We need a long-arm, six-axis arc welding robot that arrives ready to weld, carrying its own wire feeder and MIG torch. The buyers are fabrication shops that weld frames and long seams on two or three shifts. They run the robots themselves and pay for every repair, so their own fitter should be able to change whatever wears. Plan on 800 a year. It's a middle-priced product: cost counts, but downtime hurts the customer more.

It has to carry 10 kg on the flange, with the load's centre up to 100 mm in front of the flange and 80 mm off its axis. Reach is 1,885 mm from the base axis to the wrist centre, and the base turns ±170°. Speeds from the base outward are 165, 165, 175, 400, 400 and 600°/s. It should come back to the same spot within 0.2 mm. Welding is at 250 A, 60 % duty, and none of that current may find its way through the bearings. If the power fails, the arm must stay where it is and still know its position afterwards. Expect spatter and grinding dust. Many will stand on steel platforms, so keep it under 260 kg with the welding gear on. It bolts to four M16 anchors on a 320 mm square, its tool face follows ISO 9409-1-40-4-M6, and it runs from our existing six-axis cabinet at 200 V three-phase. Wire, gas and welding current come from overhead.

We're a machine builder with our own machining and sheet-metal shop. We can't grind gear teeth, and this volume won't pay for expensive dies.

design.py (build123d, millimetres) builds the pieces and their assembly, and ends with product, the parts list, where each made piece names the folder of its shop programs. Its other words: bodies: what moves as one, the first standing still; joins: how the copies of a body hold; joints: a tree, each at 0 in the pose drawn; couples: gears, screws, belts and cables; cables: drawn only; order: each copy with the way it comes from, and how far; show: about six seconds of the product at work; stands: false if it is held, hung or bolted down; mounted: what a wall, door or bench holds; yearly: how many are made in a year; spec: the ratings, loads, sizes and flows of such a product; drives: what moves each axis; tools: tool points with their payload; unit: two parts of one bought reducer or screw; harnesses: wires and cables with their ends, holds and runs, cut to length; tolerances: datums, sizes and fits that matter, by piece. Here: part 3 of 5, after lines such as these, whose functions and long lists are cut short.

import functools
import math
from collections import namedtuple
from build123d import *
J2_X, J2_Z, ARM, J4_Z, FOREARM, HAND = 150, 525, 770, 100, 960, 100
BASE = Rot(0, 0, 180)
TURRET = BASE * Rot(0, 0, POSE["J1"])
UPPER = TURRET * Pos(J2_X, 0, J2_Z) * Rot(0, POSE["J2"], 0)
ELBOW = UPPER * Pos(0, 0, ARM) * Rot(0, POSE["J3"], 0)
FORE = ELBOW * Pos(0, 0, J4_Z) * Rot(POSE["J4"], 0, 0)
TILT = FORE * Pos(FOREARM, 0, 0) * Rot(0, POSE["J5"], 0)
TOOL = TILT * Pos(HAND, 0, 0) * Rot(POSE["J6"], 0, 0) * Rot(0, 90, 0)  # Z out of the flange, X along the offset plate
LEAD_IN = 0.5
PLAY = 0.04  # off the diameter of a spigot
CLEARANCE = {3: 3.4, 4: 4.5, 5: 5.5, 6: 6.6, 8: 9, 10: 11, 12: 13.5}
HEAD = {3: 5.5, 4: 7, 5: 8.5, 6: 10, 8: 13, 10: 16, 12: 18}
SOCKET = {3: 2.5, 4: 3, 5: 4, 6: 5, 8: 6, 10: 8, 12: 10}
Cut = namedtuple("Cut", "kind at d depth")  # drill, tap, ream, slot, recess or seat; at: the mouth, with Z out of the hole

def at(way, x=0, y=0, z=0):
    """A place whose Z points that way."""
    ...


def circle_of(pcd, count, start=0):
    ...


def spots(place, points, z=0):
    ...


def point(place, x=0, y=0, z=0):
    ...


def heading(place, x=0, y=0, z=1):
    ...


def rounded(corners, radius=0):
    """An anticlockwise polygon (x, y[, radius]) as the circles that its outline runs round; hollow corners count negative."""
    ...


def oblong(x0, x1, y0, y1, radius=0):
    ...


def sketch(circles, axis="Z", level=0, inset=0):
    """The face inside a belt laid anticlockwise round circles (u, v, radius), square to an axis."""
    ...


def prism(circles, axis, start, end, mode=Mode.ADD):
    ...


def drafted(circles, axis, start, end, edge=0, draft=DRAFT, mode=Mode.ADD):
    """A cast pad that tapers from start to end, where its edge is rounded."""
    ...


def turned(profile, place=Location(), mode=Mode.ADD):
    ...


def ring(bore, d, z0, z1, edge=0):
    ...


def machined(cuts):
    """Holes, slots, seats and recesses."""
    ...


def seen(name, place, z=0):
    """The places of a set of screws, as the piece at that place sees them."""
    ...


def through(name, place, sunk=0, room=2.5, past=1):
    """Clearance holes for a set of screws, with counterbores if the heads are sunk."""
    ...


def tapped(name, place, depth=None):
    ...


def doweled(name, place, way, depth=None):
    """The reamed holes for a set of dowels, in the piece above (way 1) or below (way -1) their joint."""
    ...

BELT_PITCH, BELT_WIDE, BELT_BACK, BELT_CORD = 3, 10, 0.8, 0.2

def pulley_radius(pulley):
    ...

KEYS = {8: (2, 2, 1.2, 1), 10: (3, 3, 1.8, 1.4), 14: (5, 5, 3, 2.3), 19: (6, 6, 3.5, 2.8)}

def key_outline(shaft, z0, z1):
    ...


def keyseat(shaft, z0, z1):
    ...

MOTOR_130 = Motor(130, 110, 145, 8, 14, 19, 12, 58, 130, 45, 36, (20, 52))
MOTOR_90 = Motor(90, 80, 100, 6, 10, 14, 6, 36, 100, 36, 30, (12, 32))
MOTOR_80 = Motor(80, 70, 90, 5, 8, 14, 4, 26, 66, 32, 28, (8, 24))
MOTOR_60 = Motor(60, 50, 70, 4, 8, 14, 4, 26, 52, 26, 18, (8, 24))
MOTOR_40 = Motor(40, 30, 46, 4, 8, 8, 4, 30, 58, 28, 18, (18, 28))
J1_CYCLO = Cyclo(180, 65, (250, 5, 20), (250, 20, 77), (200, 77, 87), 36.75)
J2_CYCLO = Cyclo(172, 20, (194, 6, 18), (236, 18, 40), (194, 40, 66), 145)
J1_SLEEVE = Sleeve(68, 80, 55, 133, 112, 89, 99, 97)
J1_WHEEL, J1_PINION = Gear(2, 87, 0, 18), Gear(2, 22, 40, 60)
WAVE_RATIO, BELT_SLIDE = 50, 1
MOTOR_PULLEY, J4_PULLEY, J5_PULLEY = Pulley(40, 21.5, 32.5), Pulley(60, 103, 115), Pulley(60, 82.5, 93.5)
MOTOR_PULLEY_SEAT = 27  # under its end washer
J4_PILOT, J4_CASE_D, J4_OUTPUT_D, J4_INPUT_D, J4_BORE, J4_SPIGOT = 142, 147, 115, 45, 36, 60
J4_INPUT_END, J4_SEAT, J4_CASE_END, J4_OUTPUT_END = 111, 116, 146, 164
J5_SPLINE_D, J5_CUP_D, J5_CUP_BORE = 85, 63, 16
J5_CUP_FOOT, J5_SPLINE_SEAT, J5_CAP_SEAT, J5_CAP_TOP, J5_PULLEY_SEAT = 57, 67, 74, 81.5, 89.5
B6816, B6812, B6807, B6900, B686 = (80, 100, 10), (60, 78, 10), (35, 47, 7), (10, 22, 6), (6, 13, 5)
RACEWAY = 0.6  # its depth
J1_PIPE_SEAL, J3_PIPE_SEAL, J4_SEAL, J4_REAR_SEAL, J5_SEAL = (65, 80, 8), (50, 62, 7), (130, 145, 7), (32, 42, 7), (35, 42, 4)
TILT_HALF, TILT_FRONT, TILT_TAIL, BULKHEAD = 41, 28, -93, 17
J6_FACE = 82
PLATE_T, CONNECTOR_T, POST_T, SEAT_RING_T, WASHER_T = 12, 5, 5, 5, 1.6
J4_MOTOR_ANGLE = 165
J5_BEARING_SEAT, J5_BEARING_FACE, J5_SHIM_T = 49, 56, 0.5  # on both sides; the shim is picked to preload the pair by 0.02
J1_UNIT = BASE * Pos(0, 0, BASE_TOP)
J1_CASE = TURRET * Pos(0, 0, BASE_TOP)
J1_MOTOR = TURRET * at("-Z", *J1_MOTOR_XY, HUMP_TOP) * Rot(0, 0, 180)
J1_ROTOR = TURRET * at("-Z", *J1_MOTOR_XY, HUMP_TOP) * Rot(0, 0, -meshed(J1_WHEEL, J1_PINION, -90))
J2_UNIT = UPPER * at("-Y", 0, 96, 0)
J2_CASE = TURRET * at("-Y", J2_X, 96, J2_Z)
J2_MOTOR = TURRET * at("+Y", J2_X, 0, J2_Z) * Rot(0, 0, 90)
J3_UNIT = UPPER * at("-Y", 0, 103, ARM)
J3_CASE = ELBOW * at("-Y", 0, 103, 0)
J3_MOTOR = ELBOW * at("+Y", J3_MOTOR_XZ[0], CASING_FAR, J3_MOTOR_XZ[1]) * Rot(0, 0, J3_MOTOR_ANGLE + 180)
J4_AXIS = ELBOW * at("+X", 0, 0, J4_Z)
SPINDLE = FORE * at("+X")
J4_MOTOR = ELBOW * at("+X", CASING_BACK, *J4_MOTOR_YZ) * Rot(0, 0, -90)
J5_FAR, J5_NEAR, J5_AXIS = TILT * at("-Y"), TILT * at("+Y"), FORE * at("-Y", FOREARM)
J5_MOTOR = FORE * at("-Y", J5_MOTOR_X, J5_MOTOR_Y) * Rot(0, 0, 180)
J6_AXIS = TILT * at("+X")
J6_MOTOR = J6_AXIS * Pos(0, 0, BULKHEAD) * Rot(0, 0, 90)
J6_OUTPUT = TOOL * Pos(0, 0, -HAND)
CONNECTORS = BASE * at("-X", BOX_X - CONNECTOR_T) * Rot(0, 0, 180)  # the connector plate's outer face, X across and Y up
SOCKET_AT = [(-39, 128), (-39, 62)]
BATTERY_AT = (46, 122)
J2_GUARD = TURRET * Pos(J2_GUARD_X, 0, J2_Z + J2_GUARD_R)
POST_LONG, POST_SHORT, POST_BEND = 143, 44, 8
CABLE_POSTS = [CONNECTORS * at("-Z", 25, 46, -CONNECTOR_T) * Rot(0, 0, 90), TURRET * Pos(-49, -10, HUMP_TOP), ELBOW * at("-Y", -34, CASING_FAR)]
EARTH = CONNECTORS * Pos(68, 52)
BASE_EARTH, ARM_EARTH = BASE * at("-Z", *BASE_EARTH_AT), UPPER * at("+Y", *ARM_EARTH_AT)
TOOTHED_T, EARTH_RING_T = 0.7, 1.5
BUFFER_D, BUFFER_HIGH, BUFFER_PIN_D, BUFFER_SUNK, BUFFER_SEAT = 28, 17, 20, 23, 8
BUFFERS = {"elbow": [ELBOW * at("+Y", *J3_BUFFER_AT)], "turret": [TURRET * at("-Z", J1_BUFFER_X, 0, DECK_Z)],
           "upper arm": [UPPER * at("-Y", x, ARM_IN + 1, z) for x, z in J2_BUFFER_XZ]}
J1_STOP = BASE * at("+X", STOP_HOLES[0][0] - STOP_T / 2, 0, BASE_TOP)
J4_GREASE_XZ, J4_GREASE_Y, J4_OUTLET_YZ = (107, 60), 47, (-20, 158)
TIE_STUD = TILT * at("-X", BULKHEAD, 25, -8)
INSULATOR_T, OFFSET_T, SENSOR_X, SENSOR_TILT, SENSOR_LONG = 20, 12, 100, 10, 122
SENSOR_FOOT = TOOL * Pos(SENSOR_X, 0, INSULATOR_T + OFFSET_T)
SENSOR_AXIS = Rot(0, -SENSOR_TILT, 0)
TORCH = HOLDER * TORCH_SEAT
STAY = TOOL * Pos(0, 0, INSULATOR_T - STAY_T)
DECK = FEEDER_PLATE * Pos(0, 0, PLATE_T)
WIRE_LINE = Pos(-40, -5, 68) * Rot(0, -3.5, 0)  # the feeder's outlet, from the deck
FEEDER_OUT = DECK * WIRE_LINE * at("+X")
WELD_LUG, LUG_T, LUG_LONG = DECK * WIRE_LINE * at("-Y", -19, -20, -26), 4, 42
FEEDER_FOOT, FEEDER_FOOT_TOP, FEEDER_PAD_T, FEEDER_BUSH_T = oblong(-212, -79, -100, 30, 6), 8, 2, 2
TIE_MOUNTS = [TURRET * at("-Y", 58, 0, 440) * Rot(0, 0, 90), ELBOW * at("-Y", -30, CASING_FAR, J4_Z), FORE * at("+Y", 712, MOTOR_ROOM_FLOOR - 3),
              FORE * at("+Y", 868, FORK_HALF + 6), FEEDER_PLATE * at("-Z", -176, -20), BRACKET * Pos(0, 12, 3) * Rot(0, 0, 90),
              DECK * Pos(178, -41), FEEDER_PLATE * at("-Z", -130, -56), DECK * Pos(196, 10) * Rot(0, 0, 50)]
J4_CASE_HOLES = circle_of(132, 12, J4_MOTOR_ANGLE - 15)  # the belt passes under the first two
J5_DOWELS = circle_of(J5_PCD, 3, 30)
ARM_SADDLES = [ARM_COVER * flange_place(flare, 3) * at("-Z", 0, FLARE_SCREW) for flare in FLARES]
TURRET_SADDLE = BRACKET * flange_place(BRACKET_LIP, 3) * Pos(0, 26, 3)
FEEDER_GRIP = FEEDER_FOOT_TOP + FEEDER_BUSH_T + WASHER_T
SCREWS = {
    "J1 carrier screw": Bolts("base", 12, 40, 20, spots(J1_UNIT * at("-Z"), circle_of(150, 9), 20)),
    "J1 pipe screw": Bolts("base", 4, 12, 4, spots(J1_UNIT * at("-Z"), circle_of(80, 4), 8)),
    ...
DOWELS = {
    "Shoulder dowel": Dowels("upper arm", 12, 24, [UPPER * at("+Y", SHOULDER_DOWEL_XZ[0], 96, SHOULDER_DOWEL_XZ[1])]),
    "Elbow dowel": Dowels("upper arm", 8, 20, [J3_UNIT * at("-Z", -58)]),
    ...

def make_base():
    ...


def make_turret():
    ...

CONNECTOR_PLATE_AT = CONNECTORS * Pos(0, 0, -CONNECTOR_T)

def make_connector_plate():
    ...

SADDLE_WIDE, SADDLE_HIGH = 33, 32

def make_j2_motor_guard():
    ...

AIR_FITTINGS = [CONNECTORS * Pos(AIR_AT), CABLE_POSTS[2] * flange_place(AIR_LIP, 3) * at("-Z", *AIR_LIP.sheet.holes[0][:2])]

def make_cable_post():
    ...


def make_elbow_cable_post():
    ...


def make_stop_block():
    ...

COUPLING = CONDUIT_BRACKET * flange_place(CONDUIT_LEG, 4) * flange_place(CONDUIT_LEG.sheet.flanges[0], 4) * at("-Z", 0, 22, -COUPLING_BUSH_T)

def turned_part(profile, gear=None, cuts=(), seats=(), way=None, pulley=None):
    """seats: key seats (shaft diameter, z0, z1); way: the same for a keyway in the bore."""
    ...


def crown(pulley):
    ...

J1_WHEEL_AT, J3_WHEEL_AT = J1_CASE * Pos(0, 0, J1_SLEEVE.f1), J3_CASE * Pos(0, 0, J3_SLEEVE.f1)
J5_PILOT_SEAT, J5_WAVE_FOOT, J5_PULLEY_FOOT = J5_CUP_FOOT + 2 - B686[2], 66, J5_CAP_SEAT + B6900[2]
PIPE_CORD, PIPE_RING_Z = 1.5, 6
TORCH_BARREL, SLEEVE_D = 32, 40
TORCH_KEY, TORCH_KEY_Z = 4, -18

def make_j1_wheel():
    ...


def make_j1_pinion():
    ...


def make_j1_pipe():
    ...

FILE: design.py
# ================================================================ bought parts
def hexagon(across):
    return rounded(circle_of(across / math.cos(math.pi / 6), 6))


def octagon(side, diagonal):
    a, b = side / 2, diagonal / math.sqrt(2) - side / 2
    return rounded([(a, -b), (a, b), (b, a), (-b, a), (-a, b), (-a, -b), (-b, -a), (b, -a)])


@functools.cache
def make_screw(d, length):
    with BuildPart() as part:
        turned([(0, -length), (d / 2, -length, 0.5), (d / 2, 0), (HEAD[d] / 2, 0), (HEAD[d] / 2, d, d / 12), (0, d)])
        prism(hexagon(SOCKET[d]), "Z", 0.45 * d, d, Mode.SUBTRACT)
    return part.part


CAPTIVE_WASHERS = {"Elbow screw": 16, "J4 motor screw": 10, "J5 motor screw": 12, "Insulator screw": 12, "Feeder screw": 12}  # their diameters


@functools.cache
def make_washer_screw(name):
    bolts = SCREWS[name]
    with BuildPart() as part:
        add(make_screw(bolts.d, bolts.length))
        turned(ring(0, CAPTIVE_WASHERS[name], -bolts.washer, 0))
    return part.part


def make_set_screw(d):
    with BuildPart() as part:
        turned(ring(0, d, -6, 0, 0.1 * d))
        prism(hexagon(d / 2), "Z", -2, 0, Mode.SUBTRACT)
    return part.part


def make_nut(d, across, high, insert=0):
    with BuildPart() as part:
        prism(hexagon(across), "Z", 0, high)
        if insert:
            turned(ring(0, across - 0.5, high, high + insert))
        turned(ring(0, d, 0, high + insert), mode=Mode.SUBTRACT)
    return part.part


def make_ring(bore, d, high, edge=0):
    return turned_part(ring(bore, d, 0, high, edge))


def make_key(shaft, z0, z1):
    with BuildPart() as part:
        floor = shaft / 2 - KEYS[shaft][2]
        prism(key_outline(shaft, z0, z1), "X", floor, floor + KEYS[shaft][1])
    return part.part


def raceway(r, wide, deep):
    """The groove by which the balls hold a ring that has a sliding fit."""
    return [(r, 0.25 * wide), (r - deep, 0.35 * wide), (r - deep, 0.65 * wide), (r, 0.75 * wide)] if deep else []


def make_inner_ring(bore, d, wide, deep=0):
    land = (bore + 0.32 * (d - bore)) / 2
    return turned_part([(bore / 2, 0), (land, 0), *raceway(land, wide, deep), (land, wide), (bore / 2, wide)])


def make_outer_ring(bore, d, wide, deep=0):
    """With the balls and their cage."""
    cage, race = (bore + 0.32 * (d - bore)) / 2 + 0.03, (d - 0.32 * (d - bore)) / 2
    return turned_part([(cage, 0.3), (race, 0.3), (race, 0), (d / 2, 0), (d / 2, wide), (race, wide), (race, wide - 0.3), (cage, wide - 0.3),
                        *raceway(cage, wide, deep)[::-1]])


def make_seal(bore, d, wide):
    """Its lip is drawn as it lies free, a little inside the shaft."""
    r, out, wall = bore / 2 - 0.06 * (d - bore), d / 2, (d - bore) / 7
    return turned_part([(r + wall, 0), (out, 0), (out, wide), (out - wall, wide), (out - wall, wall), (r + 1.7 * wall, wall), (r + wall, wide - 0.5), (r, wide - 0.5), (r, wide - 1.5)])


def make_o_ring(bore, cord=2):
    with BuildPart() as part:
        Torus((bore + cord) / 2, cord / 2)
    return part.part


def o_ring_groove(bore, z, cord=2, way=-1):
    turned(ring(bore - 0.4 * cord, bore + 2.4 * cord, *sorted((z, z + way * 0.8 * cord))), mode=Mode.SUBTRACT)


def make_toothed_washer():
    with BuildPart() as part:
        turned(ring(6.4, 11, 0, TOOTHED_T))
        with PolarLocations(5.5, 12):
            Box(2.4, 0.8, 2, mode=Mode.SUBTRACT)
    return part.part


def make_eye_bolt(d, eye, length):
    with BuildPart() as part:
        turned([(0, -length), (d / 2, -length), (d / 2, 0), (eye / 2, 0), (eye / 2, 0.3 * d), (0.8 * d, 0.8 * d), (0, 0.8 * d)])
        with Locations(at("+Y", 0, 0, 0.92 * eye)):
            Torus(0.7 * eye, 0.2 * eye)
    return part.part


def make_grease_nipple():
    with BuildPart() as part:
        turned([(0, -6), (3, -6), (3, 4), (2.2, 6), (3.25, 7.5), (3.25, 8.5), (2, 9.5), (0, 9.5)])
        prism(hexagon(9), "Z", 0, 3.5)
    return part.part


def make_buffer():
    return make_ring(BUFFER_PIN_D, BUFFER_D, BUFFER_HIGH, 1)


TIE_STUD_LONG = 80


def make_tie_stud():
    with BuildPart() as part:
        turned(ring(0, 4, -8, 0))
        prism([(y, -x, r) for x, y, r in hexagon(7)], "Z", 0, TIE_STUD_LONG)
    return part.part


def make_motor_pulley():
    r, (low, high) = MOTOR_80.shaft / 2, crown(MOTOR_PULLEY)
    return turned_part([(r, MOTOR_80.collar), (12, MOTOR_80.collar, 0.5), (12, low[1] - 1), (21, low[1] - 1), (21, low[1]), low, high, (21, high[1]), (21, high[1] + 1),
                        (11, high[1] + 1), (11, MOTOR_PULLEY_SEAT), (r, MOTOR_PULLEY_SEAT)], way=(MOTOR_80.shaft, MOTOR_80.collar, MOTOR_PULLEY_SEAT), pulley=MOTOR_PULLEY)


def make_belt(pulley, apart):
    """From the motor pulley toward +X. Its teeth are left off"""
    z = (MOTOR_PULLEY.z0 + MOTOR_PULLEY.z1 - BELT_WIDE) / 2
    with BuildPart() as part:
        for above, mode in ((BELT_BACK, Mode.ADD), (0, Mode.SUBTRACT)):
            prism([(0, 0, pulley_radius(MOTOR_PULLEY) + above), (apart, 0, pulley_radius(pulley) + above)], "Z", z, z + BELT_WIDE, mode)
    return part.part


TIE_BRIDGE = 6


def make_tie_mount():
    with BuildPart() as part:
        prism(oblong(-5, 9, -5, 5, 2), "Z", 0, 6)
        prism(oblong(TIE_BRIDGE - 1.8, TIE_BRIDGE + 1.8, 1.5, 4), "Y", -5, 5, Mode.SUBTRACT)
        machined([Cut("drill", Pos(0, 0, 6), 6.5, 4.5), Cut("drill", Pos(0, 0, 6), 3.4, 6)])
    return part.part


def make_air_fitting():
    """Push-in bulkhead union for 6 mm tube."""
    with BuildPart() as part:
        turned([(2, -16), (6, -16), (6, -12), (7, -12), (7, 8), (6, 8), (6, 14), (2, 14)])
        prism(hexagon(17), "Z", 0, 5)
        turned(ring(0, 4, 0, 5), mode=Mode.SUBTRACT)
    return part.part


def make_core_plug():
    return turned_part([(0, -8), (25, -8, 0.5), (25, 0), (23.5, 0), (23.5, -6.5), (0, -6.5)])


def motor_section(motor):
    return octagon(motor.side, motor.pcd - HEAD[motor.screw] - 3 if motor.side > 60 else 1.2 * motor.side)


def motor_holes(motor):
    """The two smallest have tapped flanges; the holes of the J4 motor let it slide."""
    d = motor.screw + 2 * BELT_SLIDE if motor is MOTOR_80 else CLEARANCE[motor.screw] if motor.side > 60 else motor.screw
    return [Cut("drill", Pos(x, y), d, motor.flange) for x, y in circle_of(motor.pcd, 4, 45)]


def make_stator(motor):
    with BuildPart() as part:
        prism(octagon(motor.side, motor.pcd + 2.4 * motor.screw if motor.side > 40 else 53), "Z", -motor.flange, 0)
        prism(motor_section(motor), "Z", -motor.stator, -motor.flange)
        turned([(0, 0), (motor.spigot / 2 - PLAY / 2, 0), (motor.spigot / 2 - PLAY / 2, 3, 0.5), (0, 3)])
        turned([(0, -motor.stator), (0.28 * motor.side, -motor.stator), (0.28 * motor.side, -14), (motor.shaft / 2 + 3.03, -14), (motor.shaft / 2 + 3.03, 3), (0, 3)], mode=Mode.SUBTRACT)
        machined(motor_holes(motor))
        if motor not in (MOTOR_80, MOTOR_60):
            o_ring_groove(motor.spigot + 3, 0)
    return part.part


def make_rotor(motor, end_screw):
    """Shaft with magnets, brake disc and code disc."""
    r, drum, back, end = motor.shaft / 2, 0.28 * motor.side - 0.5, -motor.stator, -motor.stator - motor.brake
    with BuildPart() as part:
        turned([(0, end - 8), (0.2 * motor.side, end - 8), (0.2 * motor.side, end - 6), (r, end - 6), (r, back - 14), (drum, back - 14), (drum, back - 10), (r, back - 10),
                (r, back + 1), (drum, back + 1), (drum, -15), (r + 3, -15), (r + 3, motor.collar), (r - 0.01, motor.collar), (r - 0.01, motor.reach, 0.5), (0, motor.reach)])
        keyseat(motor.shaft, *motor.key)
        machined([Cut("drill", Pos(0, 0, motor.reach), end_screw, 18)])
    return part.part


def power_socket(motor):
    if motor is MOTOR_40:
        return at("-Z", motor.side / 2 + 4.5, 0, 6 - motor.stator - motor.brake)
    return at("+X", motor.side / 2 + (14 if motor.side > 60 else 3), 0, -motor.stator - motor.brake / 2)


def coder_socket(motor):
    z = -motor.stator - motor.brake - 0.6 * motor.cap
    return at("-X", 3 - motor.side / 2, 0, z) if motor is MOTOR_40 else at("+X", motor.side / 2 + 3, 0, z)


def make_brake(motor):
    back, end = -motor.stator, -motor.stator - motor.brake
    with BuildPart() as part:
        prism(motor_section(motor), "Z", end, back)
        turned(ring(0, 0.62 * motor.brake, -16, 0, 0.5), power_socket(motor))
        turned(ring(0, motor.shaft + 0.06, end, back), mode=Mode.SUBTRACT)
        turned(ring(0, 0.56 * motor.side, back - 14.1, back - 9.9), mode=Mode.SUBTRACT)
    return part.part


def make_coder(motor):
    end = -motor.stator - motor.brake
    with BuildPart() as part:
        prism(motor_section(motor), "Z", end - 4, end)
        loft([sketch(octagon(0.8 * motor.side, 0.88 * motor.side), "Z", end - 4), sketch(octagon(0.72 * motor.side, 0.78 * motor.side), "Z", end - motor.cap)], ruled=True)
        turned(ring(0, 0.5 * motor.cap, -0.22 * motor.side - 3, 0, 0.5), coder_socket(motor))
        turned(ring(0, 0.5 * motor.side, end - motor.cap + 3, end), mode=Mode.SUBTRACT)
    return part.part


def main_bearings(unit):
    return 14, unit.spigot[2] - 14


def make_cyclo_case(unit, cuts):
    r, (nose, z0, z1), (flange, _, z2), (spigot, _, z3) = unit.carrier / 2, unit.nose, unit.flange, unit.spigot
    with BuildPart() as part:
        turned([(r + 0.5, z1), (flange / 2, z1), (flange / 2, z2, 0.5), ((spigot - PLAY) / 2, z2), ((spigot - PLAY) / 2, z3, 1), (r + 0.5, z3)])
        turned(ring(unit.carrier + 1, nose, z0, z1))
        turned(ring(0, unit.carrier + 12, z0, z0 + 6), mode=Mode.SUBTRACT)
        for z in main_bearings(unit):
            turned(ring(0, unit.carrier + 10, z, z + 10), mode=Mode.SUBTRACT)
        o_ring_groove(spigot + 2, z2)
        machined(cuts)
    return part.part


def make_cyclo_carrier(unit, cuts, pocket, floor, spigot=0):
    end = unit.spigot[2]
    with BuildPart() as part:
        turned(ring(0, unit.carrier - PLAY, 0, end, 0.5))
        if spigot:
            turned(ring(0, spigot - PLAY, -4, 1, 0.5))
        for z in main_bearings(unit):
            turned(ring(unit.carrier - 10.06, unit.carrier + 1, z - 0.05, z + 10.05), mode=Mode.SUBTRACT)
        turned([(0, -4), ((unit.bore + PLAY) / 2, -4), ((unit.bore + PLAY) / 2, floor - 0.1), (pocket / 2 + 0.03, floor - 0.1), (pocket / 2 + 0.03, end), (0, end)], mode=Mode.SUBTRACT)
        machined(cuts)
    return part.part


def make_centre_gear(sleeve, cuts):
    r, shoulder = sleeve.d / 2, sleeve.d / 2 + 2 - PLAY / 2
    return turned_part([(sleeve.bore / 2, sleeve.z0), (r, sleeve.z0, LEAD_IN), (r, sleeve.f0), (sleeve.flange / 2, sleeve.f0), (sleeve.flange / 2, sleeve.f1), (shoulder, sleeve.f1),
                        (shoulder, sleeve.z1 - 10, 0.3), (r, sleeve.z1 - 10), (r, sleeve.z1, 0.5), (sleeve.bore / 2, sleeve.z1)], cuts=cuts)


def make_j2_input_gear():
    return turned_part([(9.5, 12), (20, 12), (20, 78, 1), (3.3, 78), (3.3, 60), (9.5, 60)], way=(19, 12, 60))


J1_CARRIER_TAPS = [*tapped("J1 carrier screw", J1_UNIT), *tapped("J1 pipe screw", J1_UNIT)]
J2_CARRIER_TAPS, J3_CARRIER_TAPS = tapped("Shoulder screw", J2_UNIT), [*tapped("Elbow screw", J3_UNIT), *tapped("J3 pipe screw", J3_UNIT)]
J1_GEAR_TAPS, J3_GEAR_TAPS = tapped("J1 wheel screw", J1_CASE, 10), tapped("J3 wheel screw", J3_CASE, 7)
J6_TAPS = tapped("Flange screw", J6_OUTPUT)
J4_OUTPUT_TAPS, J4_INPUT_TAPS = tapped("J4 output screw", SPINDLE), tapped("J4 pulley screw", J4_AXIS)
J5_RING, J6_RING, THIN_CORD = 67, 66, 1.5  # O-rings on the circular splines


def make_j4_case():
    """Flexspline, outer ring of the crossed-roller bearing and back cover, with their seals; its two grease ports lie on the casing's in flange sealant."""
    inner, outer = J4_INPUT_D / 2 + 0.03, J4_OUTPUT_D / 2 + 0.5
    holes = [Cut("drill", Pos(x, y, J4_CASE_END), CLEARANCE[6], J4_CASE_END - J4_SEAT) for x, y in J4_CASE_HOLES]
    ports = [Cut("drill", at("-Z", y, z - J4_Z, J4_SEAT), 4, 15) for y, z in ((J4_GREASE_Y, J4_GREASE_XZ[1]), J4_OUTLET_YZ)]
    return turned_part([(inner, J4_SEAT), ((J4_PILOT - PLAY) / 2, J4_SEAT, 0.5), ((J4_PILOT - PLAY) / 2, 122), (J4_CASE_D / 2, 122), (J4_CASE_D / 2, J4_CASE_END, 0.5),
                        (outer, J4_CASE_END), (outer, 142), (61, 142), (61, 130), (outer, 130), (outer, 125), (inner, 125), (inner, 123), (27, 123), (27, 118), (inner, 118)],
                       cuts=[*holes, *ports])


def make_j4_output():
    """Circular spline and inner ring."""
    inner, outer = J4_INPUT_D / 2 + 0.5, J4_OUTPUT_D / 2
    return turned_part([(inner, 126), (outer, 126), (outer, 130.05), (60.97, 130.05), (60.97, 141.95), (outer, 141.95), (outer, J4_OUTPUT_END, 0.5),
                        (J4_SPIGOT / 2, J4_OUTPUT_END, 0.5), (J4_SPIGOT / 2, 156), (40, 156), (40, 144), (inner, 144)], cuts=J4_OUTPUT_TAPS)


def make_j4_wave_generator():
    r = J4_INPUT_D / 2 - 0.01
    return turned_part([(J4_BORE / 2, J4_INPUT_END), (r, J4_INPUT_END, 0.3), (r, 118.1), (26.97, 118.1), (26.97, 122.9), (r, 122.9), (r, 145), (39.9, 145), (39.9, 155),
                        (J4_BORE / 2, 155)], cuts=J4_INPUT_TAPS)


def make_j5_circular_spline():
    with BuildPart() as part:
        turned(ring(J5_CUP_D + 0.2, J5_SPLINE_D - PLAY, J5_SPLINE_SEAT, J5_CAP_SEAT, 0.4))
        for z, way in ((J5_SPLINE_SEAT, 1), (J5_CAP_SEAT, -1)):
            o_ring_groove(J5_RING, z, THIN_CORD, way)
        machined(through("J5 cap screw", J5_AXIS))
    return part.part


def make_j5_flexspline():
    r, z = J5_CUP_D / 2, J5_CUP_FOOT
    return turned_part([(J5_CUP_BORE / 2, z), (17, z), (17, z + 1), (r, z + 1), (r, J5_CAP_SEAT - 1), (r - 0.8, J5_CAP_SEAT - 1), (r - 0.8, z + 1.8), (17, z + 1.8),
                        (17, z + 3), (J5_CUP_BORE / 2, z + 3)], cuts=[*through("J5 hub screw", J5_FAR), *[Cut("ream", Pos(*xy, z + 3), 4, 3) for xy in J5_DOWELS]])


def make_j5_wave_generator():
    r = J5_CUP_D / 2 - 0.9
    return turned_part([(5, J5_WAVE_FOOT), (9, J5_WAVE_FOOT), (9, J5_SPLINE_SEAT), (r, J5_SPLINE_SEAT), (r, J5_CAP_SEAT - 1), (8, J5_CAP_SEAT - 1), (6.9, J5_CAP_SEAT),
                        (5, J5_CAP_SEAT)], way=(B6900[0], J5_WAVE_FOOT, J5_CAP_SEAT))

def make_j6_case():
    """Circular spline and outer ring of the crossed-roller bearing."""
    with BuildPart() as part:
        turned([(29, 25.5), (32 - PLAY / 2, 25.5, 0.5), (32 - PLAY / 2, TILT_FRONT), (47.5, TILT_FRONT, 1), (47.5, 42, 1), (42.5, 42), (42.5, 74, 0.5), (33, 74), (33, 79),
                (31, 79), (31, 74), (28.5, 74), (28.5, 72), (31.03, 72), (31.03, 60), (25.5, 60), (25.5, 33), (29, 33)])
        prism(oblong(-42.7, 42.7, -50, 50), "Z", 20, 90, Mode.INTERSECT)
        o_ring_groove(J6_RING, TILT_FRONT, THIN_CORD, 1)
        machined(through("J6 case screw", J6_AXIS))
    return part.part


def make_j6_flexspline():
    return turned_part([(24, 35), (25, 35), (25, 60.05), (31, 60.05), (31, 71.95), (28, 71.95), (28, J6_FACE), (10, J6_FACE), (10, 79), (0, 79), (0, 60), (24, 60)], cuts=J6_TAPS)


def make_j6_wave_generator():
    return turned_part([(4, 21), (8, 21), (8, 37), (23.9, 37), (23.9, 46), (10, 46), (10, 51), (1.7, 51), (1.7, 48), (4, 48)], way=(8, 21, 48))


INSERT_BACK = -9


def make_socket():
    """Size 10B heavy-duty housing with its insert and two latches."""
    with BuildPart() as part:
        prism(oblong(-46.5, 46.5, -21.5, 21.5, 4), "Z", 0, 4)
        prism(oblong(-36.5, 36.5, -21, 21, 5), "Z", 4, 28)
        prism(oblong(-32, 32, -17, 17, 2), "Z", INSERT_BACK, 0)
        for side in (1, -1):
            prism(rounded([(-30, 11), (30, 11), (30, 41), (20, 41), (16, 21), (-16, 21), (-20, 41), (-30, 41)], 3), "Y", side * 21, side * 24)
        machined([Cut("drill", Pos(x, y, 4), 4.5, 4) for x in (41.5, -41.5) for y in (16, -16)])
    return part.part


def make_plug():
    with BuildPart() as part:
        drafted(oblong(-36.5, 36.5, -21, 21, 7), "Z", 28, 89, 4)
        prism(hexagon(32), "Z", 89, 96)
        turned([(0, 96), (15, 96), (15, 113), (10, 119), (0, 119)])
    return part.part


BATTERY_RIM = rounded([(-37, -37), (-22, -37), (-10, -49), (10, -49), (22, -37), (37, -37), (37, 37), (22, 37), (10, 49), (-10, 49), (-22, 37), (-37, 37)], 2)
CELL_D, CELL_LONG = 34.2, 61.5  # the largest LR20 of IEC 60086-2
CELL_PLAY, CELL_PITCH = 0.2, 35.4
CELLS = [(x * CELL_PITCH / 2, y * CELL_PITCH / 2) for x in (1, -1) for y in (1, -1)]
BATTERY = CONNECTORS * Pos(BATTERY_AT)
BATTERY_TAPS = tapped("Battery lid screw", BATTERY)


def make_battery_box():
    with BuildPart() as part:
        prism(oblong(-37, 37, -49, 49, 3), "Z", 0, 4)
        prism(BATTERY_RIM, "Z", 4, 12)
        prism(oblong(-36.5, 36.5, -36.5, 36.5, 13), "Z", -53, 0)
        machined([*[Cut("drill", Pos(x, y, 12), CELL_D + CELL_PLAY, CELL_LONG + CELL_PLAY) for x, y in CELLS], *through("Battery box screw", BATTERY, past=0), *BATTERY_TAPS])
    return part.part


def make_battery_lid():
    with BuildPart() as part:
        prism(BATTERY_RIM, "Z", 12, 16)
        machined(through("Battery lid screw", BATTERY))
    return part.part


SENSOR_TAPS = [*tapped("Sensor screw", SENSOR_FOOT), *tapped("Holder screw", SENSOR_FOOT)]


def make_collision_sensor():
    """With its wedge flange."""
    with BuildPart() as part:
        turned([(0, -8), (27, -8), (27, 58), (33, 80), (33, 90, 1), (21, 90), (21, 106), (29, 106, 1), (29, SENSOR_LONG), (0, SENSOR_LONG)], SENSOR_AXIS)
        prism(oblong(-40, 40, -40, 40), "Z", -20, 0, Mode.SUBTRACT)
        machined([*SENSOR_TAPS, *doweled("Sensor dowel", SENSOR_FOOT, 1), *doweled("Holder dowel", SENSOR_FOOT, -1)])
    return part.part


HANDLE_END, GLAND_D, GLAND_DEEP = -160, 24, 30


def make_torch_handle():
    with BuildPart() as part:
        turned([(0, HANDLE_END + GLAND_DEEP), (GLAND_D / 2, HANDLE_END + GLAND_DEEP), (GLAND_D / 2, HANDLE_END),
                (24, HANDLE_END), (24, -135), (22, -130), (22, -75), (19, -62), (19, -52), (0, -52)])
        prism(rounded([(15, -122), (31, -114), (33, -100), (27, -92), (27, -72), (15, -66)], 2), "Y", -9, 9)  # wire inching button
    return part.part


def make_torch_body():
    with BuildPart() as part:
        turned([(0, -52), (18, -52), (18, -42), (17, -41), (18, -40), (18, -28), (21, -28), (21, -22), (TORCH_BARREL / 2 - 0.01, -22),
                (TORCH_BARREL / 2 - 0.01, 22), (12, 22), (12, 30), (0, 30)])
        prism(oblong((PLAY - TORCH_KEY) / 2, (TORCH_KEY - PLAY) / 2, 12, 19), "Z", -22, TORCH_KEY_Z)
    return part.part


NECK_STRAIGHT, NECK_BEND, NECK_R = 95, 50, 50
NECK_END = Pos(-NECK_R, 0, NECK_STRAIGHT) * Rot(0, -NECK_BEND, 0) * Pos(NECK_R, 0, 0)


def make_torch_neck():
    with BuildPart() as part:
        turned([(12, 22), (19, 22, 1), (19, 35, 2), (9, 35), (9, NECK_STRAIGHT), (0, NECK_STRAIGHT), (0, 31), (12, 31)])
        revolve(sketch([(0, 0, 9)], "Z", NECK_STRAIGHT), Axis((-NECK_R, 0, NECK_STRAIGHT), (0, -1, 0)), NECK_BEND)
        turned([(0, 0), (9, 0), (9, 20), (6, 22), (6, 36), (0, 36)], NECK_END)  # gas diffuser
    return part.part


def make_gas_nozzle():
    return turned_part([(9, 6), (12, 6), (12, 48), (9, 66), (7.5, 66), (10.5, 48), (10.5, 20), (9, 20)])


def make_contact_tip():
    return turned_part([(0.6, 36), (4, 36), (4, 58), (2.5, 65), (0.6, 65)])


ROLL_SHAFT = [(0, -20), (7, -20), (7, -16), (5, -16), (5, -6)]
FEEDER_TAPS, OUTLET_TAPS = tapped("Feeder block screw", DECK), tapped("Lug screw", DECK * WIRE_LINE)
ARM_PIVOT = at("+Y", -203, -5, 78)
KNOB = Pos(-142, -20, 144) * Rot(0, -28, 0)
KNOB_THREAD = Cut("tap", KNOB * Pos(0, 0, 3), 6, 21)
FEED_ROLLS = [WIRE_LINE * at("+Y", x, 0, z) for x in (-92, -136) for z in (-16.5, 16.5)]


def make_feeder_drive():
    """Disc motor and gear case on their foot."""
    with BuildPart() as part:
        prism(FEEDER_FOOT, "Z", FEEDER_PAD_T, FEEDER_FOOT_TOP)
        turned([(0, -128), (40, -128, 4), (40, -84), (72, -84, 4), (72, -50), (76, -50), (76, -44), (66, -38), (60, -30), (0, -30)], at("+Y", -134, 0, 79))
        machined([*[Cut("drill", mouth, 9, FEEDER_GRIP) for mouth in seen("Feeder screw", DECK)], *FEEDER_TAPS])
    return part.part


def make_feeder_bush():
    return turned_part([(3.2, -5.5), (4.4, -5.5), (4.4, 0), (7.5, 0), (7.5, FEEDER_BUSH_T), (3.2, FEEDER_BUSH_T)])


def make_feeder_block():
    with BuildPart() as part:
        prism(rounded([(-212, 8), (-88, 8), (-88, 96), (-212, 88)]), "Y", -30, -11)
        prism(rounded([(-208, 8), (-88, 8), (-88, 80), (-108, 78), (-108, 26), (-208, 20)], 0), "Y", -11, 8)
        for place in (*FEED_ROLLS, ARM_PIVOT):
            turned([*ROLL_SHAFT, (0, -6)], place, Mode.SUBTRACT)
        machined(through("Feeder block screw", DECK))
    return part.part


def make_feed_roll():
    return turned_part([*ROLL_SHAFT, (16, -6, 0.5), (16, -1), (15, 0), (16, 1), (16, 6, 0.5), (8, 6), (8, 14, 2), (0, 14)])


def make_pressure_arm():
    with BuildPart() as part:
        prism(rounded([(-212, 88), (-88, 96), (-100, 104), (-104, 150, 5), (-150, 142, 20), (-212, 108, 6)]), "Y", -30, -11)
        prism(rounded([(-210, 69), (-196, 69), (-195, 98), (-140, 102), (-106, 140), (-108, 149), (-150, 140, 20), (-208, 108)], 3), "Y", -11, 4)
        turned(ring(0, 14, 0, 8, 1), at("+Y", -198, 4, 104))
        turned([*ROLL_SHAFT, (0, -6)], ARM_PIVOT)
        machined([KNOB_THREAD])
    return part.part


def make_pressure_knob():
    return turned_part([(0, -14), (3, -14), (3, 6), (5, 6), (5, 16), (12, 16), (15, 86, 3), (0, 86)])


def make_feeder_outlet():
    """Brass block with the torch socket and the thread for the current lug."""
    with BuildPart() as part:
        prism(oblong(-54, -8, -38, 24, 3), "Y", -20, 20)
        turned([(0, -10), (24, -10), (24, 4), (16.5, 4), (16.5, 18), (0, 18)], at("+X"))
        prism([(x - 24, y - 24, r) for x, y, r in hexagon(17)], "Y", 20, 29)
        machined(OUTLET_TAPS)
        add(WIRE_LINE.inverse() * make_feeder_block(), mode=Mode.SUBTRACT)
    return part.part


def make_weld_lug():
    with BuildPart() as part:
        prism(rounded([(-8, -20), (8, -20), (12, -10), (12, 12, 8), (-12, 12, 8), (-12, -10)]), "Z", 0, LUG_T)
        turned([(0, 16), (4, 16), (8.25, 23), (8.25, LUG_LONG), (0, LUG_LONG)], at("-Y", 0, 0, LUG_T))
        machined([Cut("drill", Pos(0, 0, LUG_T), 10.5, LUG_T)])
    return part.part


def make_lug_sleeve():
    return turned_part(ring(16.55, 19.5, 23, LUG_LONG))


CONNECTOR_LONG = 330


def make_torch_connector():
    """Euro connector with its union nut and bend guard."""
    return turned_part([(0, 19), (16.5, 19), (16.5, 4), (27, 4, 2), (27, 45), (25, 47), (27, 49), (27, 100), (23, 108), (22, 180), (26, 180), (26, 205),
                        (23, 205), (25, CONNECTOR_LONG, 1), (GLAND_D / 2, CONNECTOR_LONG), (GLAND_D / 2, CONNECTOR_LONG - GLAND_DEEP), (0, CONNECTOR_LONG - GLAND_DEEP)])


def make_gas_valve():
    with BuildPart() as part:
        prism(oblong(48, 96, -14, 28, 3), "Z", 0, 4)
        prism(oblong(62, 96, -12, 12, 2), "Z", 4, 36)
        turned([(0, 30), (5, 30), (5, 46), (9, 46), (9, 62), (0, 62)], at("+X", 0, 0, 24))
        machined(through("Gas valve screw", DECK))
    return part.part


def make_valve_coil():
    with BuildPart() as part:
        prism(oblong(96, 140, -6, 24, 2), "Z", 1, 48)
    return part.part


COUPLING_THREAD = 19


def make_conduit_coupling():
    with BuildPart() as part:
        turned([(1.5, -COUPLING_THREAD), (6, -COUPLING_THREAD), (6, 0), (10, 0), (10, 26), (7, 28), (7, 40), (8.5, 40), (8.5, 56), (6, 60), (6, 72), (1.5, 72)])
        prism(hexagon(22), "Z", 0, 8)
    return part.part


# ================================================================ wiring
# The cabinet holds the amplifiers, the two contactors and the stop chain; a stop takes the 200 V and the 90 V away, and the springs close all six brakes.
# Rails, all from the cabinet through the two sockets on the base:
#   200 V three-phase from the six-axis amplifier, a channel and four wires a motor: J1, J2 11 A (28 peak); J3 5 A (13); J4 2.7 A; J5 1.6 A; J6 1.4 A
#   90 V DC from the brake relay, a pair to each brake, 0.4 A at most
#   5 V, 0.2 A and a twisted serial pair to each encoder, in a screened cable; 6 V from the four cells keeps the counts
#   each screen's drain wire runs from the encoder's case pin to a pin of its own in the signal socket, and is earthed in the cabinet
#   protective earth from the power socket's leading contact to the connector plate, the base and the upper arm; the other links have it from their motors' bare flanges
# From the welding source through the overhead bundle: 30 V, 250 A to the torch; 42 V, 3 A to the feeder; 24 V to the gas valve and the collision sensor.
# The 250 A are at 60 % duty, 195 A steady. They return through the workpiece and its clamp; the insulator, the torch sleeve, the feeder's pad
# and the coupling's bush keep them out of the bearings.
# The harness is clamped with each axis in the middle of its travel, so that it twists equally both ways: at J3 by 135 degrees in 436 mm.
MOTOR_WIRES = {1: ("AWG14 flex 600 V", 11), 2: ("AWG14 flex 600 V", 11), 3: ("AWG18 flex 600 V", 5), 4: ("AWG20 flex 600 V", 2.7),
               5: ("AWG22 flex PTFE", 1.6), 6: ("AWG22 flex PTFE", 1.4)}
PHASES = (("U", "red"), ("V", "white"), ("W", "black"), ("PE", "green-yellow"))
CODER_CORES = (("5V", "red", 0.2), ("0V", "black", 0.2), ("SD", "white", 0.02), ("SDN", "blue", 0.02), ("BAT", "orange", 0.001), ("BAT0", "grey", 0.001),
               ("DRAIN", "green", 0))
MOTOR_PLUGS = {1: ("Main", 1, J1_MOTOR, MOTOR_130, "M23 6", "M12 8"), 2: ("Main", 2, J2_MOTOR, MOTOR_130, "M23 6", "M12 8"),
               3: ("J3", 1, J3_MOTOR, MOTOR_90, "M17 6", "M12 8"), 4: ("J4", 1, J4_MOTOR, MOTOR_80, "M17 6", "M12 12"),
               5: ("J5", 1, J5_MOTOR, MOTOR_60, "Micro-Fit 2x3", "JST PH 7"), 6: ("J6", 1, J6_MOTOR, MOTOR_40, "Nano-Fit 2x3", "JST GH 7")}
# The pins of U, V, W, PE and the brake pair. Poles 1 to 8 of the power socket are its 16 A module; the third contact of an M23 power plug is its earth
PLUG_PINS, M23_PINS = range(1, 7), (1, 2, 6, 3, 4, 5)
POWER_PINS = {1: (1, 2, 3, 4, 9, 10), 2: (5, 6, 7, 8, 11, 12), **{axis: range(6 * axis - 5, 6 * axis + 1) for axis in (3, 4, 5, 6)}}


def end(on, by, place, **more):
    return {"on": on, "by": by, "at": point(place), "out": heading(place), **more}


def hold(place, **how):
    return {**how, "at": point(place), "along": heading(place)}


def led(frame, *points):
    return [point(frame, *p) for p in points]


def coder_net(axis, core):
    return core if core.startswith("BAT") else f"J{axis} {core}"


def motor_ends(*axes):
    ends = {}
    for axis in axes:
        name, copy, place, motor, power, coder = MOTOR_PLUGS[axis]
        angled = {"exit": heading(TURRET, 0, 1, 0)} if axis < 5 else {"row": heading(place, 0, 1, 0)}
        ends[f"m{axis}"] = end(f"{name} brake-{copy}", power, place * power_socket(motor), keyed=f"housing or length of branch J{axis}", **angled)
        ends[f"e{axis}"] = end(f"{name} encoder-{copy}", coder, place * coder_socket(motor), keyed=f"number of poles or length of branch J{axis}", **angled)
    return ends


def wrist_plugs(way, other):
    """One half of the two plug pairs under the wrist cover, where the J6 wires part from the arm's."""
    return {name: end("Forearm-1", by, FORE * at(way, 752, 20, z), row=heading(FORE, 1, 0, 0), mates=f"{other}.{name}", keyed="number of poles and rows")
            for name, by, z in (("p6", "Micro-Fit 1x6", 26), ("s6", "Micro-Fit 2x4", -26))}


def motor_wires(axis, start, pins, to):
    (size, amps), brake = MOTOR_WIRES[axis], "AWG22 flex 600 V" if axis < 5 else "AWG24 flex PTFE"
    kinds = [*(("PE" if net == "PE" else f"J{axis} {net}", f"{size} {colour}", amps * (net != "PE")) for net, colour in PHASES),
             *((f"J{axis} BK{k}", f"{brake} yellow", 0.4) for k in (1, 2))]
    return [[net, f"{start}.{a}", f"{to}.{b}", *rest] for a, b, (net, *rest) in zip(pins, M23_PINS if axis < 3 else PLUG_PINS, kinds)]


def coder_cable(axis, kind, d, start, first, to):
    return {"kind": kind, "d": d, "from": start, "to": to,
            "cores": [[coder_net(axis, core), str(first + k), str(k + 1), colour, amps] for k, (core, colour, amps) in enumerate(CODER_CORES)]}


def arm_wires():
    wires = [["PE", "power.37", "bond.1", "AWG14 green-yellow"], *(["PE", "bond.1", f"{to}.1", "AWG14 flex green-yellow"] for to in ("earth", "frame", "arm")),
             ["BAT", "cells.1", "plus.1", "AWG22 red", 0.01], ["BAT0", "cells.2", "minus.1", "AWG22 black", 0.01]]
    for axis in MOTOR_WIRES:
        wires += motor_wires(axis, "power", POWER_PINS[axis], f"m{axis}" if axis < 6 else "p6")
        for k, (core, colour, amps) in enumerate(CODER_CORES):
            source = {"BAT": "plus.1", "BAT0": "minus.1", "DRAIN": f"signal.{24 + axis}"}.get(core, f"signal.{4 * axis - 3 + k}")
            wires.append([coder_net(axis, core), source, f"jackets.{7 * axis - 6 + k}", f"AWG26 {colour}", amps])
    return wires


def post_tie(k, off, high=POST_T + POST_BEND + POST_LONG):
    return hold(CABLE_POSTS[k] * Pos(off, 0, high - 13), tie=("Cable post-1", "Cable post-2", "Elbow cable post-1")[k])


def mount_tie(k, off):
    return hold(TIE_MOUNTS[k] * at("+X", TIE_BRIDGE, 0, 6 + off), tie=f"Tie mount-{k + 1}")


ARM_HARNESS = {
    "name": "Arm", "after": "Bracket tie screw-1",
    "ends": {
        **{name: end(f"Plug-{k + 1}", "heavy-duty 37", CONNECTORS * at("-Z", *SOCKET_AT[k], INSERT_BACK), drawn=f"Socket-{k + 1}", amps=(16, 10)[k], keyed="pins on one, sockets on the other")
           for k, name in enumerate(("power", "signal"))},
        "cells": end("Battery box-1", "lead", BATTERY * at("-Y", 0, -36.5, -23)),
        "earth": end("Earth screw-1", "ring M6", EARTH * at("+Y", 0, 0, -CONNECTOR_T - TOOTHED_T), row=heading(EARTH, 0, 0, -1)),
        "frame": end("Base earth screw-1", "ring M6", BASE_EARTH * at("-Y", 0, 0, TOOTHED_T), row=heading(BASE_EARTH)),
        "arm": end("Arm earth screw-1", "ring M6", ARM_EARTH * Rot(0, 0, -20) * at("-Y", 0, 0, TOOTHED_T), row=heading(ARM_EARTH)),
        "bond": hold(BASE * at("-Y", -120, 10, 150), by="splice"),
        **{name: hold(BASE * at("-Z", -172, -48, z), by="splice") for name, z in (("plus", 66), ("minus", 46))},
        "jackets": hold(BASE * at("+X", -125, -34, 52), by="strip"),
        **{f"air{k + 1}": end(f"Air fitting-{k + 1}", "fitting", place * at("-Z", 0, 0, -16)) for k, place in enumerate(AIR_FITTINGS)},
        **motor_ends(1, 2, 3, 4, 5), **wrist_plugs("-Y", "Wrist")},
    "holds": {
        "fan": hold(BASE * at("+X", -135, 30, 105) * Rot(35, -20, 0)),
        "base": post_tie(0, -6), "turret": post_tie(1, 28.5), "elbow": post_tie(2, 22.5, POST_SHORT + 6),
        "shoulder": mount_tie(0, 5.5), "casing": mount_tie(1, 5.5), "tube": mount_tie(2, 5.5), "bracket": mount_tie(5, 9.5),
        **{name: hold(place * at("+Y", 0, 0, SADDLE_HIGH / 2), by=copy, after=copy) for name, place, copy in (
            ("deck", TURRET_SADDLE, "Saddle-1"), ("low", ARM_SADDLES[0], "Saddle-2"), ("high", ARM_SADDLES[1], "Saddle-3"))}},
    "runs": [
        {"via": ["power", 60, "fan", 130, *led(BASE, (-100, 0, 62)), "base"], "cover": "ties"}, ["air1", 230, "base"],
        ["fan", 58, "bond", 205, "earth"], ["bond", 73, "frame"], ["low", 120, *led(UPPER, (10, 170, 262)), "arm"],
        {"via": ["signal", 118, "jackets"], "cover": "twisted"}, ["jackets", 80, "base"], ["cells", 21, "plus", 21, "minus", 62, "jackets"],
        ["base", 522, *led(BASE, (4, -8, 150), (0, 0, 230), (0, 0, 390)), "turret"],
        {"via": ["turret", 200, *led(TURRET, (-50, -10, 585), (-100, -30, 560)), "m1"], "cover": "braid"},
        ["turret", 175, *led(TURRET, (-45, -20, 595)), "e1"],
        {"via": ["turret", 265, *led(TURRET, (18, -18, 595), (58, -14, 540)), "shoulder", 195, *led(TURRET, (90, -40, 395)), "m2"], "cover": "braid"},
        ["shoulder", 235, *led(TURRET, (90, -40, 405), (120, -130, 420)), "e2"],
        {"via": ["turret", 310, *led(TURRET, (-55, 5, 585), (-85, 18, 530), (-70, 40, 440)), "bracket", 50, "deck"], "cover": "braid"},
        {"via": ["deck", 575, *led(TURRET, (-50, 185, 365), (9, 215, 345), (81, 228, 391), (137, 230, 477), (178, 228, 564), (204, 215, 633)), "low"], "cover": "grey conduit 24"},
        {"via": ["low", 415, *led(UPPER, (0, 165, 270), (0, 165, 516)), "high"], "cover": "braid"},
        {"via": ["high", 436, *led(UPPER, (-12, 215, 649), (-22, 238, 699), (-20, 240, 747), (-8, 205, 773), (0, 100, ARM), (0, 0, ARM)), "elbow"], "cover": "grey conduit 24"},
        {"via": ["elbow", 75, "m3"], "cover": "braid"}, ["elbow", 120, "e3"],
        {"via": ["elbow", 110, "m4"], "cover": "braid"}, ["elbow", 128, "e4"],
        ["elbow", 215, *led(ELBOW, (-40, -85, 35), (-48, -50, 65)), "air2"],
        {"via": ["elbow", 280, *led(ELBOW, (-58, -92, 5), (-98, -75, 55), (-80, -25, 98)), "casing"], "cover": "braid"},
        {"via": ["casing", 790, *led(ELBOW, (60, -11, J4_Z), (180, 0, J4_Z), (600, 0, J4_Z)), "tube"], "cover": "braid"},
        ["tube", 75, "m5"], ["tube", 100, "e5"], ["tube", 75, "p6"], ["tube", 75, "s6"]],
    "wires": arm_wires(),
    "cables": [*[coder_cable(axis, "7x0.2 screened robot cable", 5, "jackets", 7 * axis - 6, f"e{axis}" if axis < 6 else "s6") for axis in MOTOR_WIRES],
               {"kind": "blue PU hose", "d": 6, "from": "air1", "to": "air2"}],
}
WRIST_HARNESS = {
    "name": "Wrist", "after": "Bracket tie screw-1",
    "ends": {**wrist_plugs("+Y", "Arm"), **motor_ends(6)},
    "holds": {"fork": hold(FORE * at("+X", 815, 60), body="forearm"), "cheek": mount_tie(3, 3),
              "stud": hold(TIE_STUD * Pos(0, -7, TIE_STUD_LONG - 4), tie="Tie stud-1")},
    "runs": [["p6", 90, "fork"], ["s6", 90, "fork"],
             {"via": ["fork", 61, "cheek", 175, *led(FORE, (935, 66, 0), (FOREARM, 50, 0)), *led(TILT, (-5, 31, 0)), "stud"], "cover": "braid"},
             ["stud", 55, "m6"], ["stud", 68, "e6"]],
    "wires": motor_wires(6, "p6", PLUG_PINS, "m6"),
    "cables": [coder_cable(6, "7x0.05 screened robot cable", 2.8, "s6", 1, "e6")],
}


def pair(kind, d, start, to, first, nets, amps):
    return {"kind": kind, "d": d, "from": start, "to": to, "cores": [[net, str(first + k), str(k + 1), ("brown", "blue")[k], amps] for k, net in enumerate(nets)]}


def overhead(x, y, z):
    return {"by": "open", "body": "elbow", "at": point(ELBOW, x, y, z), "out": heading(ELBOW, 1, 0, -1)}


SENSOR_LINK, SENSOR_NETS = DECK * Pos(110, -41, 7), ("STOP1", "STOP2")
# The torch hose runs outside the wrist, so a welding program keeps J4 to J6 inside what its length allows, and J5 within 110 degrees for the hose stay.
TORCH_HARNESS = {
    "name": "Torch",
    "ends": {"feeder": end("Torch connector-1", "mould", FEEDER_OUT * Pos(0, 0, CONNECTOR_LONG - GLAND_DEEP)),
             "torch": end("Torch handle-1", "mould", TORCH * at("-Z", 0, 0, HANDLE_END + GLAND_DEEP)),
             "link": end("Feeder plate-1", "M8 4", SENSOR_LINK * at("+X"), mates="Supply.link")},
    "holds": {"guard": hold(FEEDER_OUT * Pos(0, 0, CONNECTOR_LONG + 2), body="elbow"), "handle": hold(TORCH * Pos(0, 0, HANDLE_END - 2), body="flange"),
              "join": hold(ELBOW * Pos(440, -10, 317) * Rot(0, 78, 0), body="elbow"), "front": mount_tie(6, 2.2)},
    "runs": [
        ["feeder", GLAND_DEEP + 2, "guard"], ["handle", GLAND_DEEP + 2, "torch"],
        {"via": ["guard", 151, "join", 915, *led(ELBOW, (525, -20, 347), (620, -25, 388), (719, -36, 395), (795, -28, 391), (840, -5, 357), (841, 40, 300),
                                                 (799, 100, 213), (760, 135, 133), (768, 150, 58), (797, 152, -5)), "handle"], "cover": "conduit 34"},
        ["link", 45, "front", 300, *led(ELBOW, (237, -54, 235), (317, -30, 258), (385, -10, 250)), "join"]],
    "cables": [{"kind": "black MIG torch cable 350 A with liner and gas tube", "d": 18, "from": "feeder", "to": "torch"},
               pair("2x0.25 robot cable", 4.4, "link", "torch", 1, SENSOR_NETS, 0.02)],
}
SENSOR_HARNESS = {
    "name": "Sensor",
    "ends": {"torch": end("Torch handle-1", "lead", TORCH * at("-Y", 0, -24, HANDLE_END + 12)),
             "sensor": end("Collision sensor-1", "M8 4", SENSOR_FOOT * SENSOR_AXIS * at("-Y", 0, -27, 26), exit=heading(TOOL, 0, 0, -1))},
    "holds": {"stay": hold(STAY * at("+X", 140, 0, -2.2), tie="Hose stay-1")},
    "runs": [["torch", 125, *led(TOOL, (182, -44, 12), (168, -14, -2)), "stay", 112, *led(TOOL, (116, -24, -2), (100, -50, 12)), "sensor"]],
    "cables": [pair("2x0.25 white cable", 4.4, "torch", "sensor", 1, SENSOR_NETS, 0.02)],
}
SUPPLY_HARNESS = {
    "name": "Supply",
    "ends": {"source": overhead(-993, -20, 62),
             "lug": end("Feeder outlet-1", "ring M10", WELD_LUG * at("-Y", 0, -LUG_LONG, LUG_T), drawn="Weld lug-1", fitted_in_place=True),
             "feed": end("Feeder drive-1", "lead", DECK * at("-Z", -134, -116, 39)),
             "coil": end("Valve coil-1", "lead", DECK * at("+X", 140, 10, 10)), "link": end("Feeder plate-1", "M8 4", SENSOR_LINK * at("-X"), mates="Torch.link")},
    "holds": {"plate": mount_tie(4, 24)},
    "runs": [
        {"via": ["source", 1230, *led(ELBOW, (-890, -20, -35), (-769, -20, -175), (-646, -20, -238), (-516, -20, -244), (-430, -20, -202), (-385, -20, -128),
                                      (-355, -20, 5), (-324, -20, 111), (-272, -20, 166)), "plate"], "cover": "conduit 36"},
        ["plate", 142, *led(DECK, (-95, -22, -40), (-62, -24, -26)), "lug"],
        ["plate", 195, *led(DECK, (-125, -65, -45), (-130, -112, -18)), "feed"],
        ["plate", 425, *led(DECK, (-75, -5, -30), (-45, -2, 4), (-10, 30, 14), (60, 40, 6), (140, 42, 6), (160, 26, 8)), "coil"],
        ["plate", 280, *led(DECK, (-60, -34, -30), (-20, -34, 2), (30, -38, 8)), "link"]],
    "wires": [["WELD", "source.1", "lug.1", "70 mm2 silicone black", 195]],
    "cables": [pair("2x1.5 cable", 6.9, "source", "feed", 2, ("FEED+", "FEED-"), 3), pair("2x0.5 grey cable", 5, "source", "coil", 4, ("GAS", "GAS0"), 0.25),
               pair("2x0.25 robot cable", 4.4, "source", "link", 6, SENSOR_NETS, 0.02)],
}
GAS_SAG = [(-946, 12), (-840, -78), (-747, -190), (-621, -251), (-487, -226), (-375, -130), (-329, -42), (-325, 38), (-300, 125), (-230, 165)]
GAS_SUPPLY = {
    "name": "Gas supply",
    "ends": {"source": overhead(-1030, -56, 78), "valve": end("Gas valve-1", "fitting", DECK * at("-X", 30, 0, 24))},
    "holds": {"plate": mount_tie(7, 4)},
    "runs": [["source", 1340, *led(ELBOW, *[(x, -56, z) for x, z in GAS_SAG]), "plate", 190, *led(DECK, (-60, -30, -30), (-20, -8, 0)), "valve"]],
    "cables": [{"kind": "white PU hose", "d": 8, "from": "source", "to": "valve"}],
}
TORCH_GAS = {
    "name": "Torch gas",
    "ends": {"valve": end("Gas valve-1", "fitting", DECK * at("-Y", 79, -12, 20)),
             "torch": end("Torch connector-1", "fitting", ELBOW * Pos(272, 11.5, 321) * Rot(-105, -14, 0))},
    "holds": {"front": mount_tie(8, 3)},
    "runs": [["valve", 215, *led(ELBOW, (110, -36, 240), (165, -8, 256)), "front", 175, *led(ELBOW, (230, 48, 218), (250, 52, 255)), "torch"]],
    "cables": [{"kind": "blue PU hose", "d": 6, "from": "valve", "to": "torch"}],
}
HARNESSES = [ARM_HARNESS, WRIST_HARNESS, TORCH_HARNESS, SENSOR_HARNESS, SUPPLY_HARNESS, GAS_SUPPLY, TORCH_GAS]
# The welding wire's guides, both Bowden sheaths: from the balancer's sling to the coupling, and on from there to the feed rolls
WIRE_LINER = {"d": 4.5, "finish": "steel", "through": [["elbow", point(COUPLING, z=-COUPLING_THREAD), heading(COUPLING, z=-1)],
                                                       ["elbow", point(DECK * WIRE_LINE, -144), heading(DECK * WIRE_LINE, 1, 0, 0)]]}
WIRE_CONDUIT = {"d": 12, "finish": "black plastic", "through": [
    ["elbow", point(COUPLING, z=72), heading(COUPLING)],
    *[["elbow", point(ELBOW, x, -5, z), heading(ELBOW, -1, 0, -0.22)] for x, z in ((-506, 266), (-757, 213), (-1031, 146))]]}

# ================================================================ assembly
def screws(name):
    screw = make_washer_screw(name) if name in CAPTIVE_WASHERS else make_screw(SCREWS[name].d, SCREWS[name].length)
    return [spot * screw for spot in SCREWS[name].spots]


def up(place, z):
    return place * Pos(0, 0, z)


def down(place, z):
    return place * at("-Z", 0, 0, z)


def washers(name, bore, d):
    return [up(spot, -SCREWS[name].washer) * make_ring(bore, d, SCREWS[name].washer) for spot in SCREWS[name].spots]


def dowels(name):
    pins = DOWELS[name]
    return [up(spot, -pins.length / 2) * make_ring(0, pins.d, pins.length, 0.5) for spot in pins.spots]


O_RING_SUNK, THIN_RING_SUNK = -0.8, 0.6
BUFFER_PLACES = [place for places in BUFFERS.values() for place in places]
J5_BEARINGS = [up(side, J5_BEARING_SEAT) for side in (J5_FAR, J5_NEAR)]
BELT_MOTORS = [J4_MOTOR, J5_MOTOR]
J4_BELT_AT, J5_BELT_AT = J4_MOTOR * Rot(0, 0, J4_MOTOR_ANGLE - 90), J5_MOTOR * Rot(0, 0, 180)

if __name__ == "__main__":
    assembly = Compound(children=[
        BASE * make_base(),  # Base-1
        CONNECTOR_PLATE_AT * make_connector_plate(),  # Connector plate-1
        *[place * make_socket() for place in spots(CONNECTORS, SOCKET_AT)],  # Socket
        *[place * make_plug() for place in spots(CONNECTORS, SOCKET_AT)],  # Plug
        BATTERY * make_battery_box(),  # Battery box-1
        BATTERY * make_battery_lid(),  # Battery lid-1
        *[place * make_ring(0, CELL_D, CELL_LONG, 0.5) for place in spots(BATTERY, CELLS, 12 - CELL_LONG - CELL_PLAY)],  # Cell
        down(EARTH, -CONNECTOR_T - TOOTHED_T - EARTH_RING_T) * make_nut(6, 10, 5.2),  # Earth nut-1
        *[place * make_toothed_washer() for place in (down(EARTH, -CONNECTOR_T), BASE_EARTH, ARM_EARTH)],  # Earth washer
        J1_STOP * make_stop_block(),  # Stop block-1
        *[place * make_air_fitting() for place in AIR_FITTINGS],  # Air fitting
        *[down(place, -t) * make_nut(14, 17, 4) for place, t in zip(AIR_FITTINGS, (CONNECTOR_T, 3))],  # Air fitting nut
        *[place * make_cable_post() for place in CABLE_POSTS[:2]],  # Cable post
        CABLE_POSTS[2] * make_elbow_cable_post(),  # Elbow cable post-1
        *[place * make_tie_mount() for place in TIE_MOUNTS],  # Tie mount
        J1_UNIT * make_cyclo_carrier(J1_CYCLO, J1_CARRIER_TAPS, J1_SLEEVE.d, J1_SLEEVE.z0, 100),  # J1 carrier-1
        J1_CASE * make_cyclo_case(J1_CYCLO, through("J1 case screw", J1_CASE, 40, 2)),  # J1 case-1
        *[up(J1_CASE, z) * make_ring(J1_CYCLO.carrier - 10, J1_CYCLO.carrier + 10, 10) for z in main_bearings(J1_CYCLO)],  # J1 main bearing
        up(J1_CASE, J1_CYCLO.nose[1]) * make_seal(J1_CYCLO.carrier, J1_CYCLO.carrier + 12, 6),  # J1 output seal-1
        up(J1_CASE, J1_CYCLO.flange[2] + O_RING_SUNK) * make_o_ring(J1_CYCLO.spigot[0] + 2),  # J1 case O-ring-1
        J1_CASE * make_centre_gear(J1_SLEEVE, J1_GEAR_TAPS),  # J1 centre gear-1
        J1_WHEEL_AT * make_j1_wheel(),  # J1 wheel-1
        J1_UNIT * make_j1_pipe(),  # J1 pipe-1
        up(J1_UNIT, PIPE_RING_Z) * make_o_ring(J1_CYCLO.bore - 3, PIPE_CORD),  # J1 pipe O-ring-1
        up(TURRET, 358) * make_inner_ring(*B6816, RACEWAY),  # J1 gear bearing inner-1
        up(TURRET, 358) * make_outer_ring(*B6816, RACEWAY),  # J1 gear bearing outer-1
        down(TURRET, 380) * make_seal(*J1_PIPE_SEAL),  # J1 pipe seal-1
        TURRET * make_turret(),  # Turret-1
        *[place * make_stator(MOTOR_130) for place in (J1_MOTOR, J2_MOTOR)],  # Main stator
        *[place * make_rotor(MOTOR_130, 6) for place in (J1_ROTOR, J2_MOTOR)],  # Main rotor
        *[place * make_brake(MOTOR_130) for place in (J1_MOTOR, J2_MOTOR)],  # Main brake
        *[place * make_coder(MOTOR_130) for place in (J1_MOTOR, J2_MOTOR)],  # Main encoder
        *[place * make_key(MOTOR_130.shaft, *MOTOR_130.key) for place in (J1_ROTOR, J2_MOTOR)],  # Main motor key
        *[up(place, O_RING_SUNK) * make_o_ring(MOTOR_130.spigot + 3) for place in (J1_MOTOR, J2_MOTOR)],  # Main motor O-ring
        J1_ROTOR * make_j1_pinion(),  # J1 pinion-1
        up(J1_ROTOR, J1_PINION.z1) * make_ring(6.4, 24, 3),  # J1 pinion washer-1
        J2_CASE * make_cyclo_case(J2_CYCLO, through("J2 case screw", J2_CASE)),  # J2 case-1
        J2_UNIT * make_cyclo_carrier(J2_CYCLO, [*J2_CARRIER_TAPS, *doweled("Shoulder dowel", J2_UNIT, -1)], 40, 18),  # J2 carrier-1
        *[up(J2_CASE, z) * make_ring(J2_CYCLO.carrier - 10, J2_CYCLO.carrier + 10, 10) for z in main_bearings(J2_CYCLO)],  # J2 main bearing
        up(J2_CASE, J2_CYCLO.nose[1]) * make_seal(J2_CYCLO.carrier, J2_CYCLO.carrier + 12, 6),  # J2 output seal-1
        up(J2_CASE, J2_CYCLO.flange[2] + O_RING_SUNK) * make_o_ring(J2_CYCLO.spigot[0] + 2),  # J2 case O-ring-1

        J2_MOTOR * make_j2_input_gear(),  # J2 input gear-1
        J2_GUARD * make_j2_motor_guard(),  # J2 motor guard-1
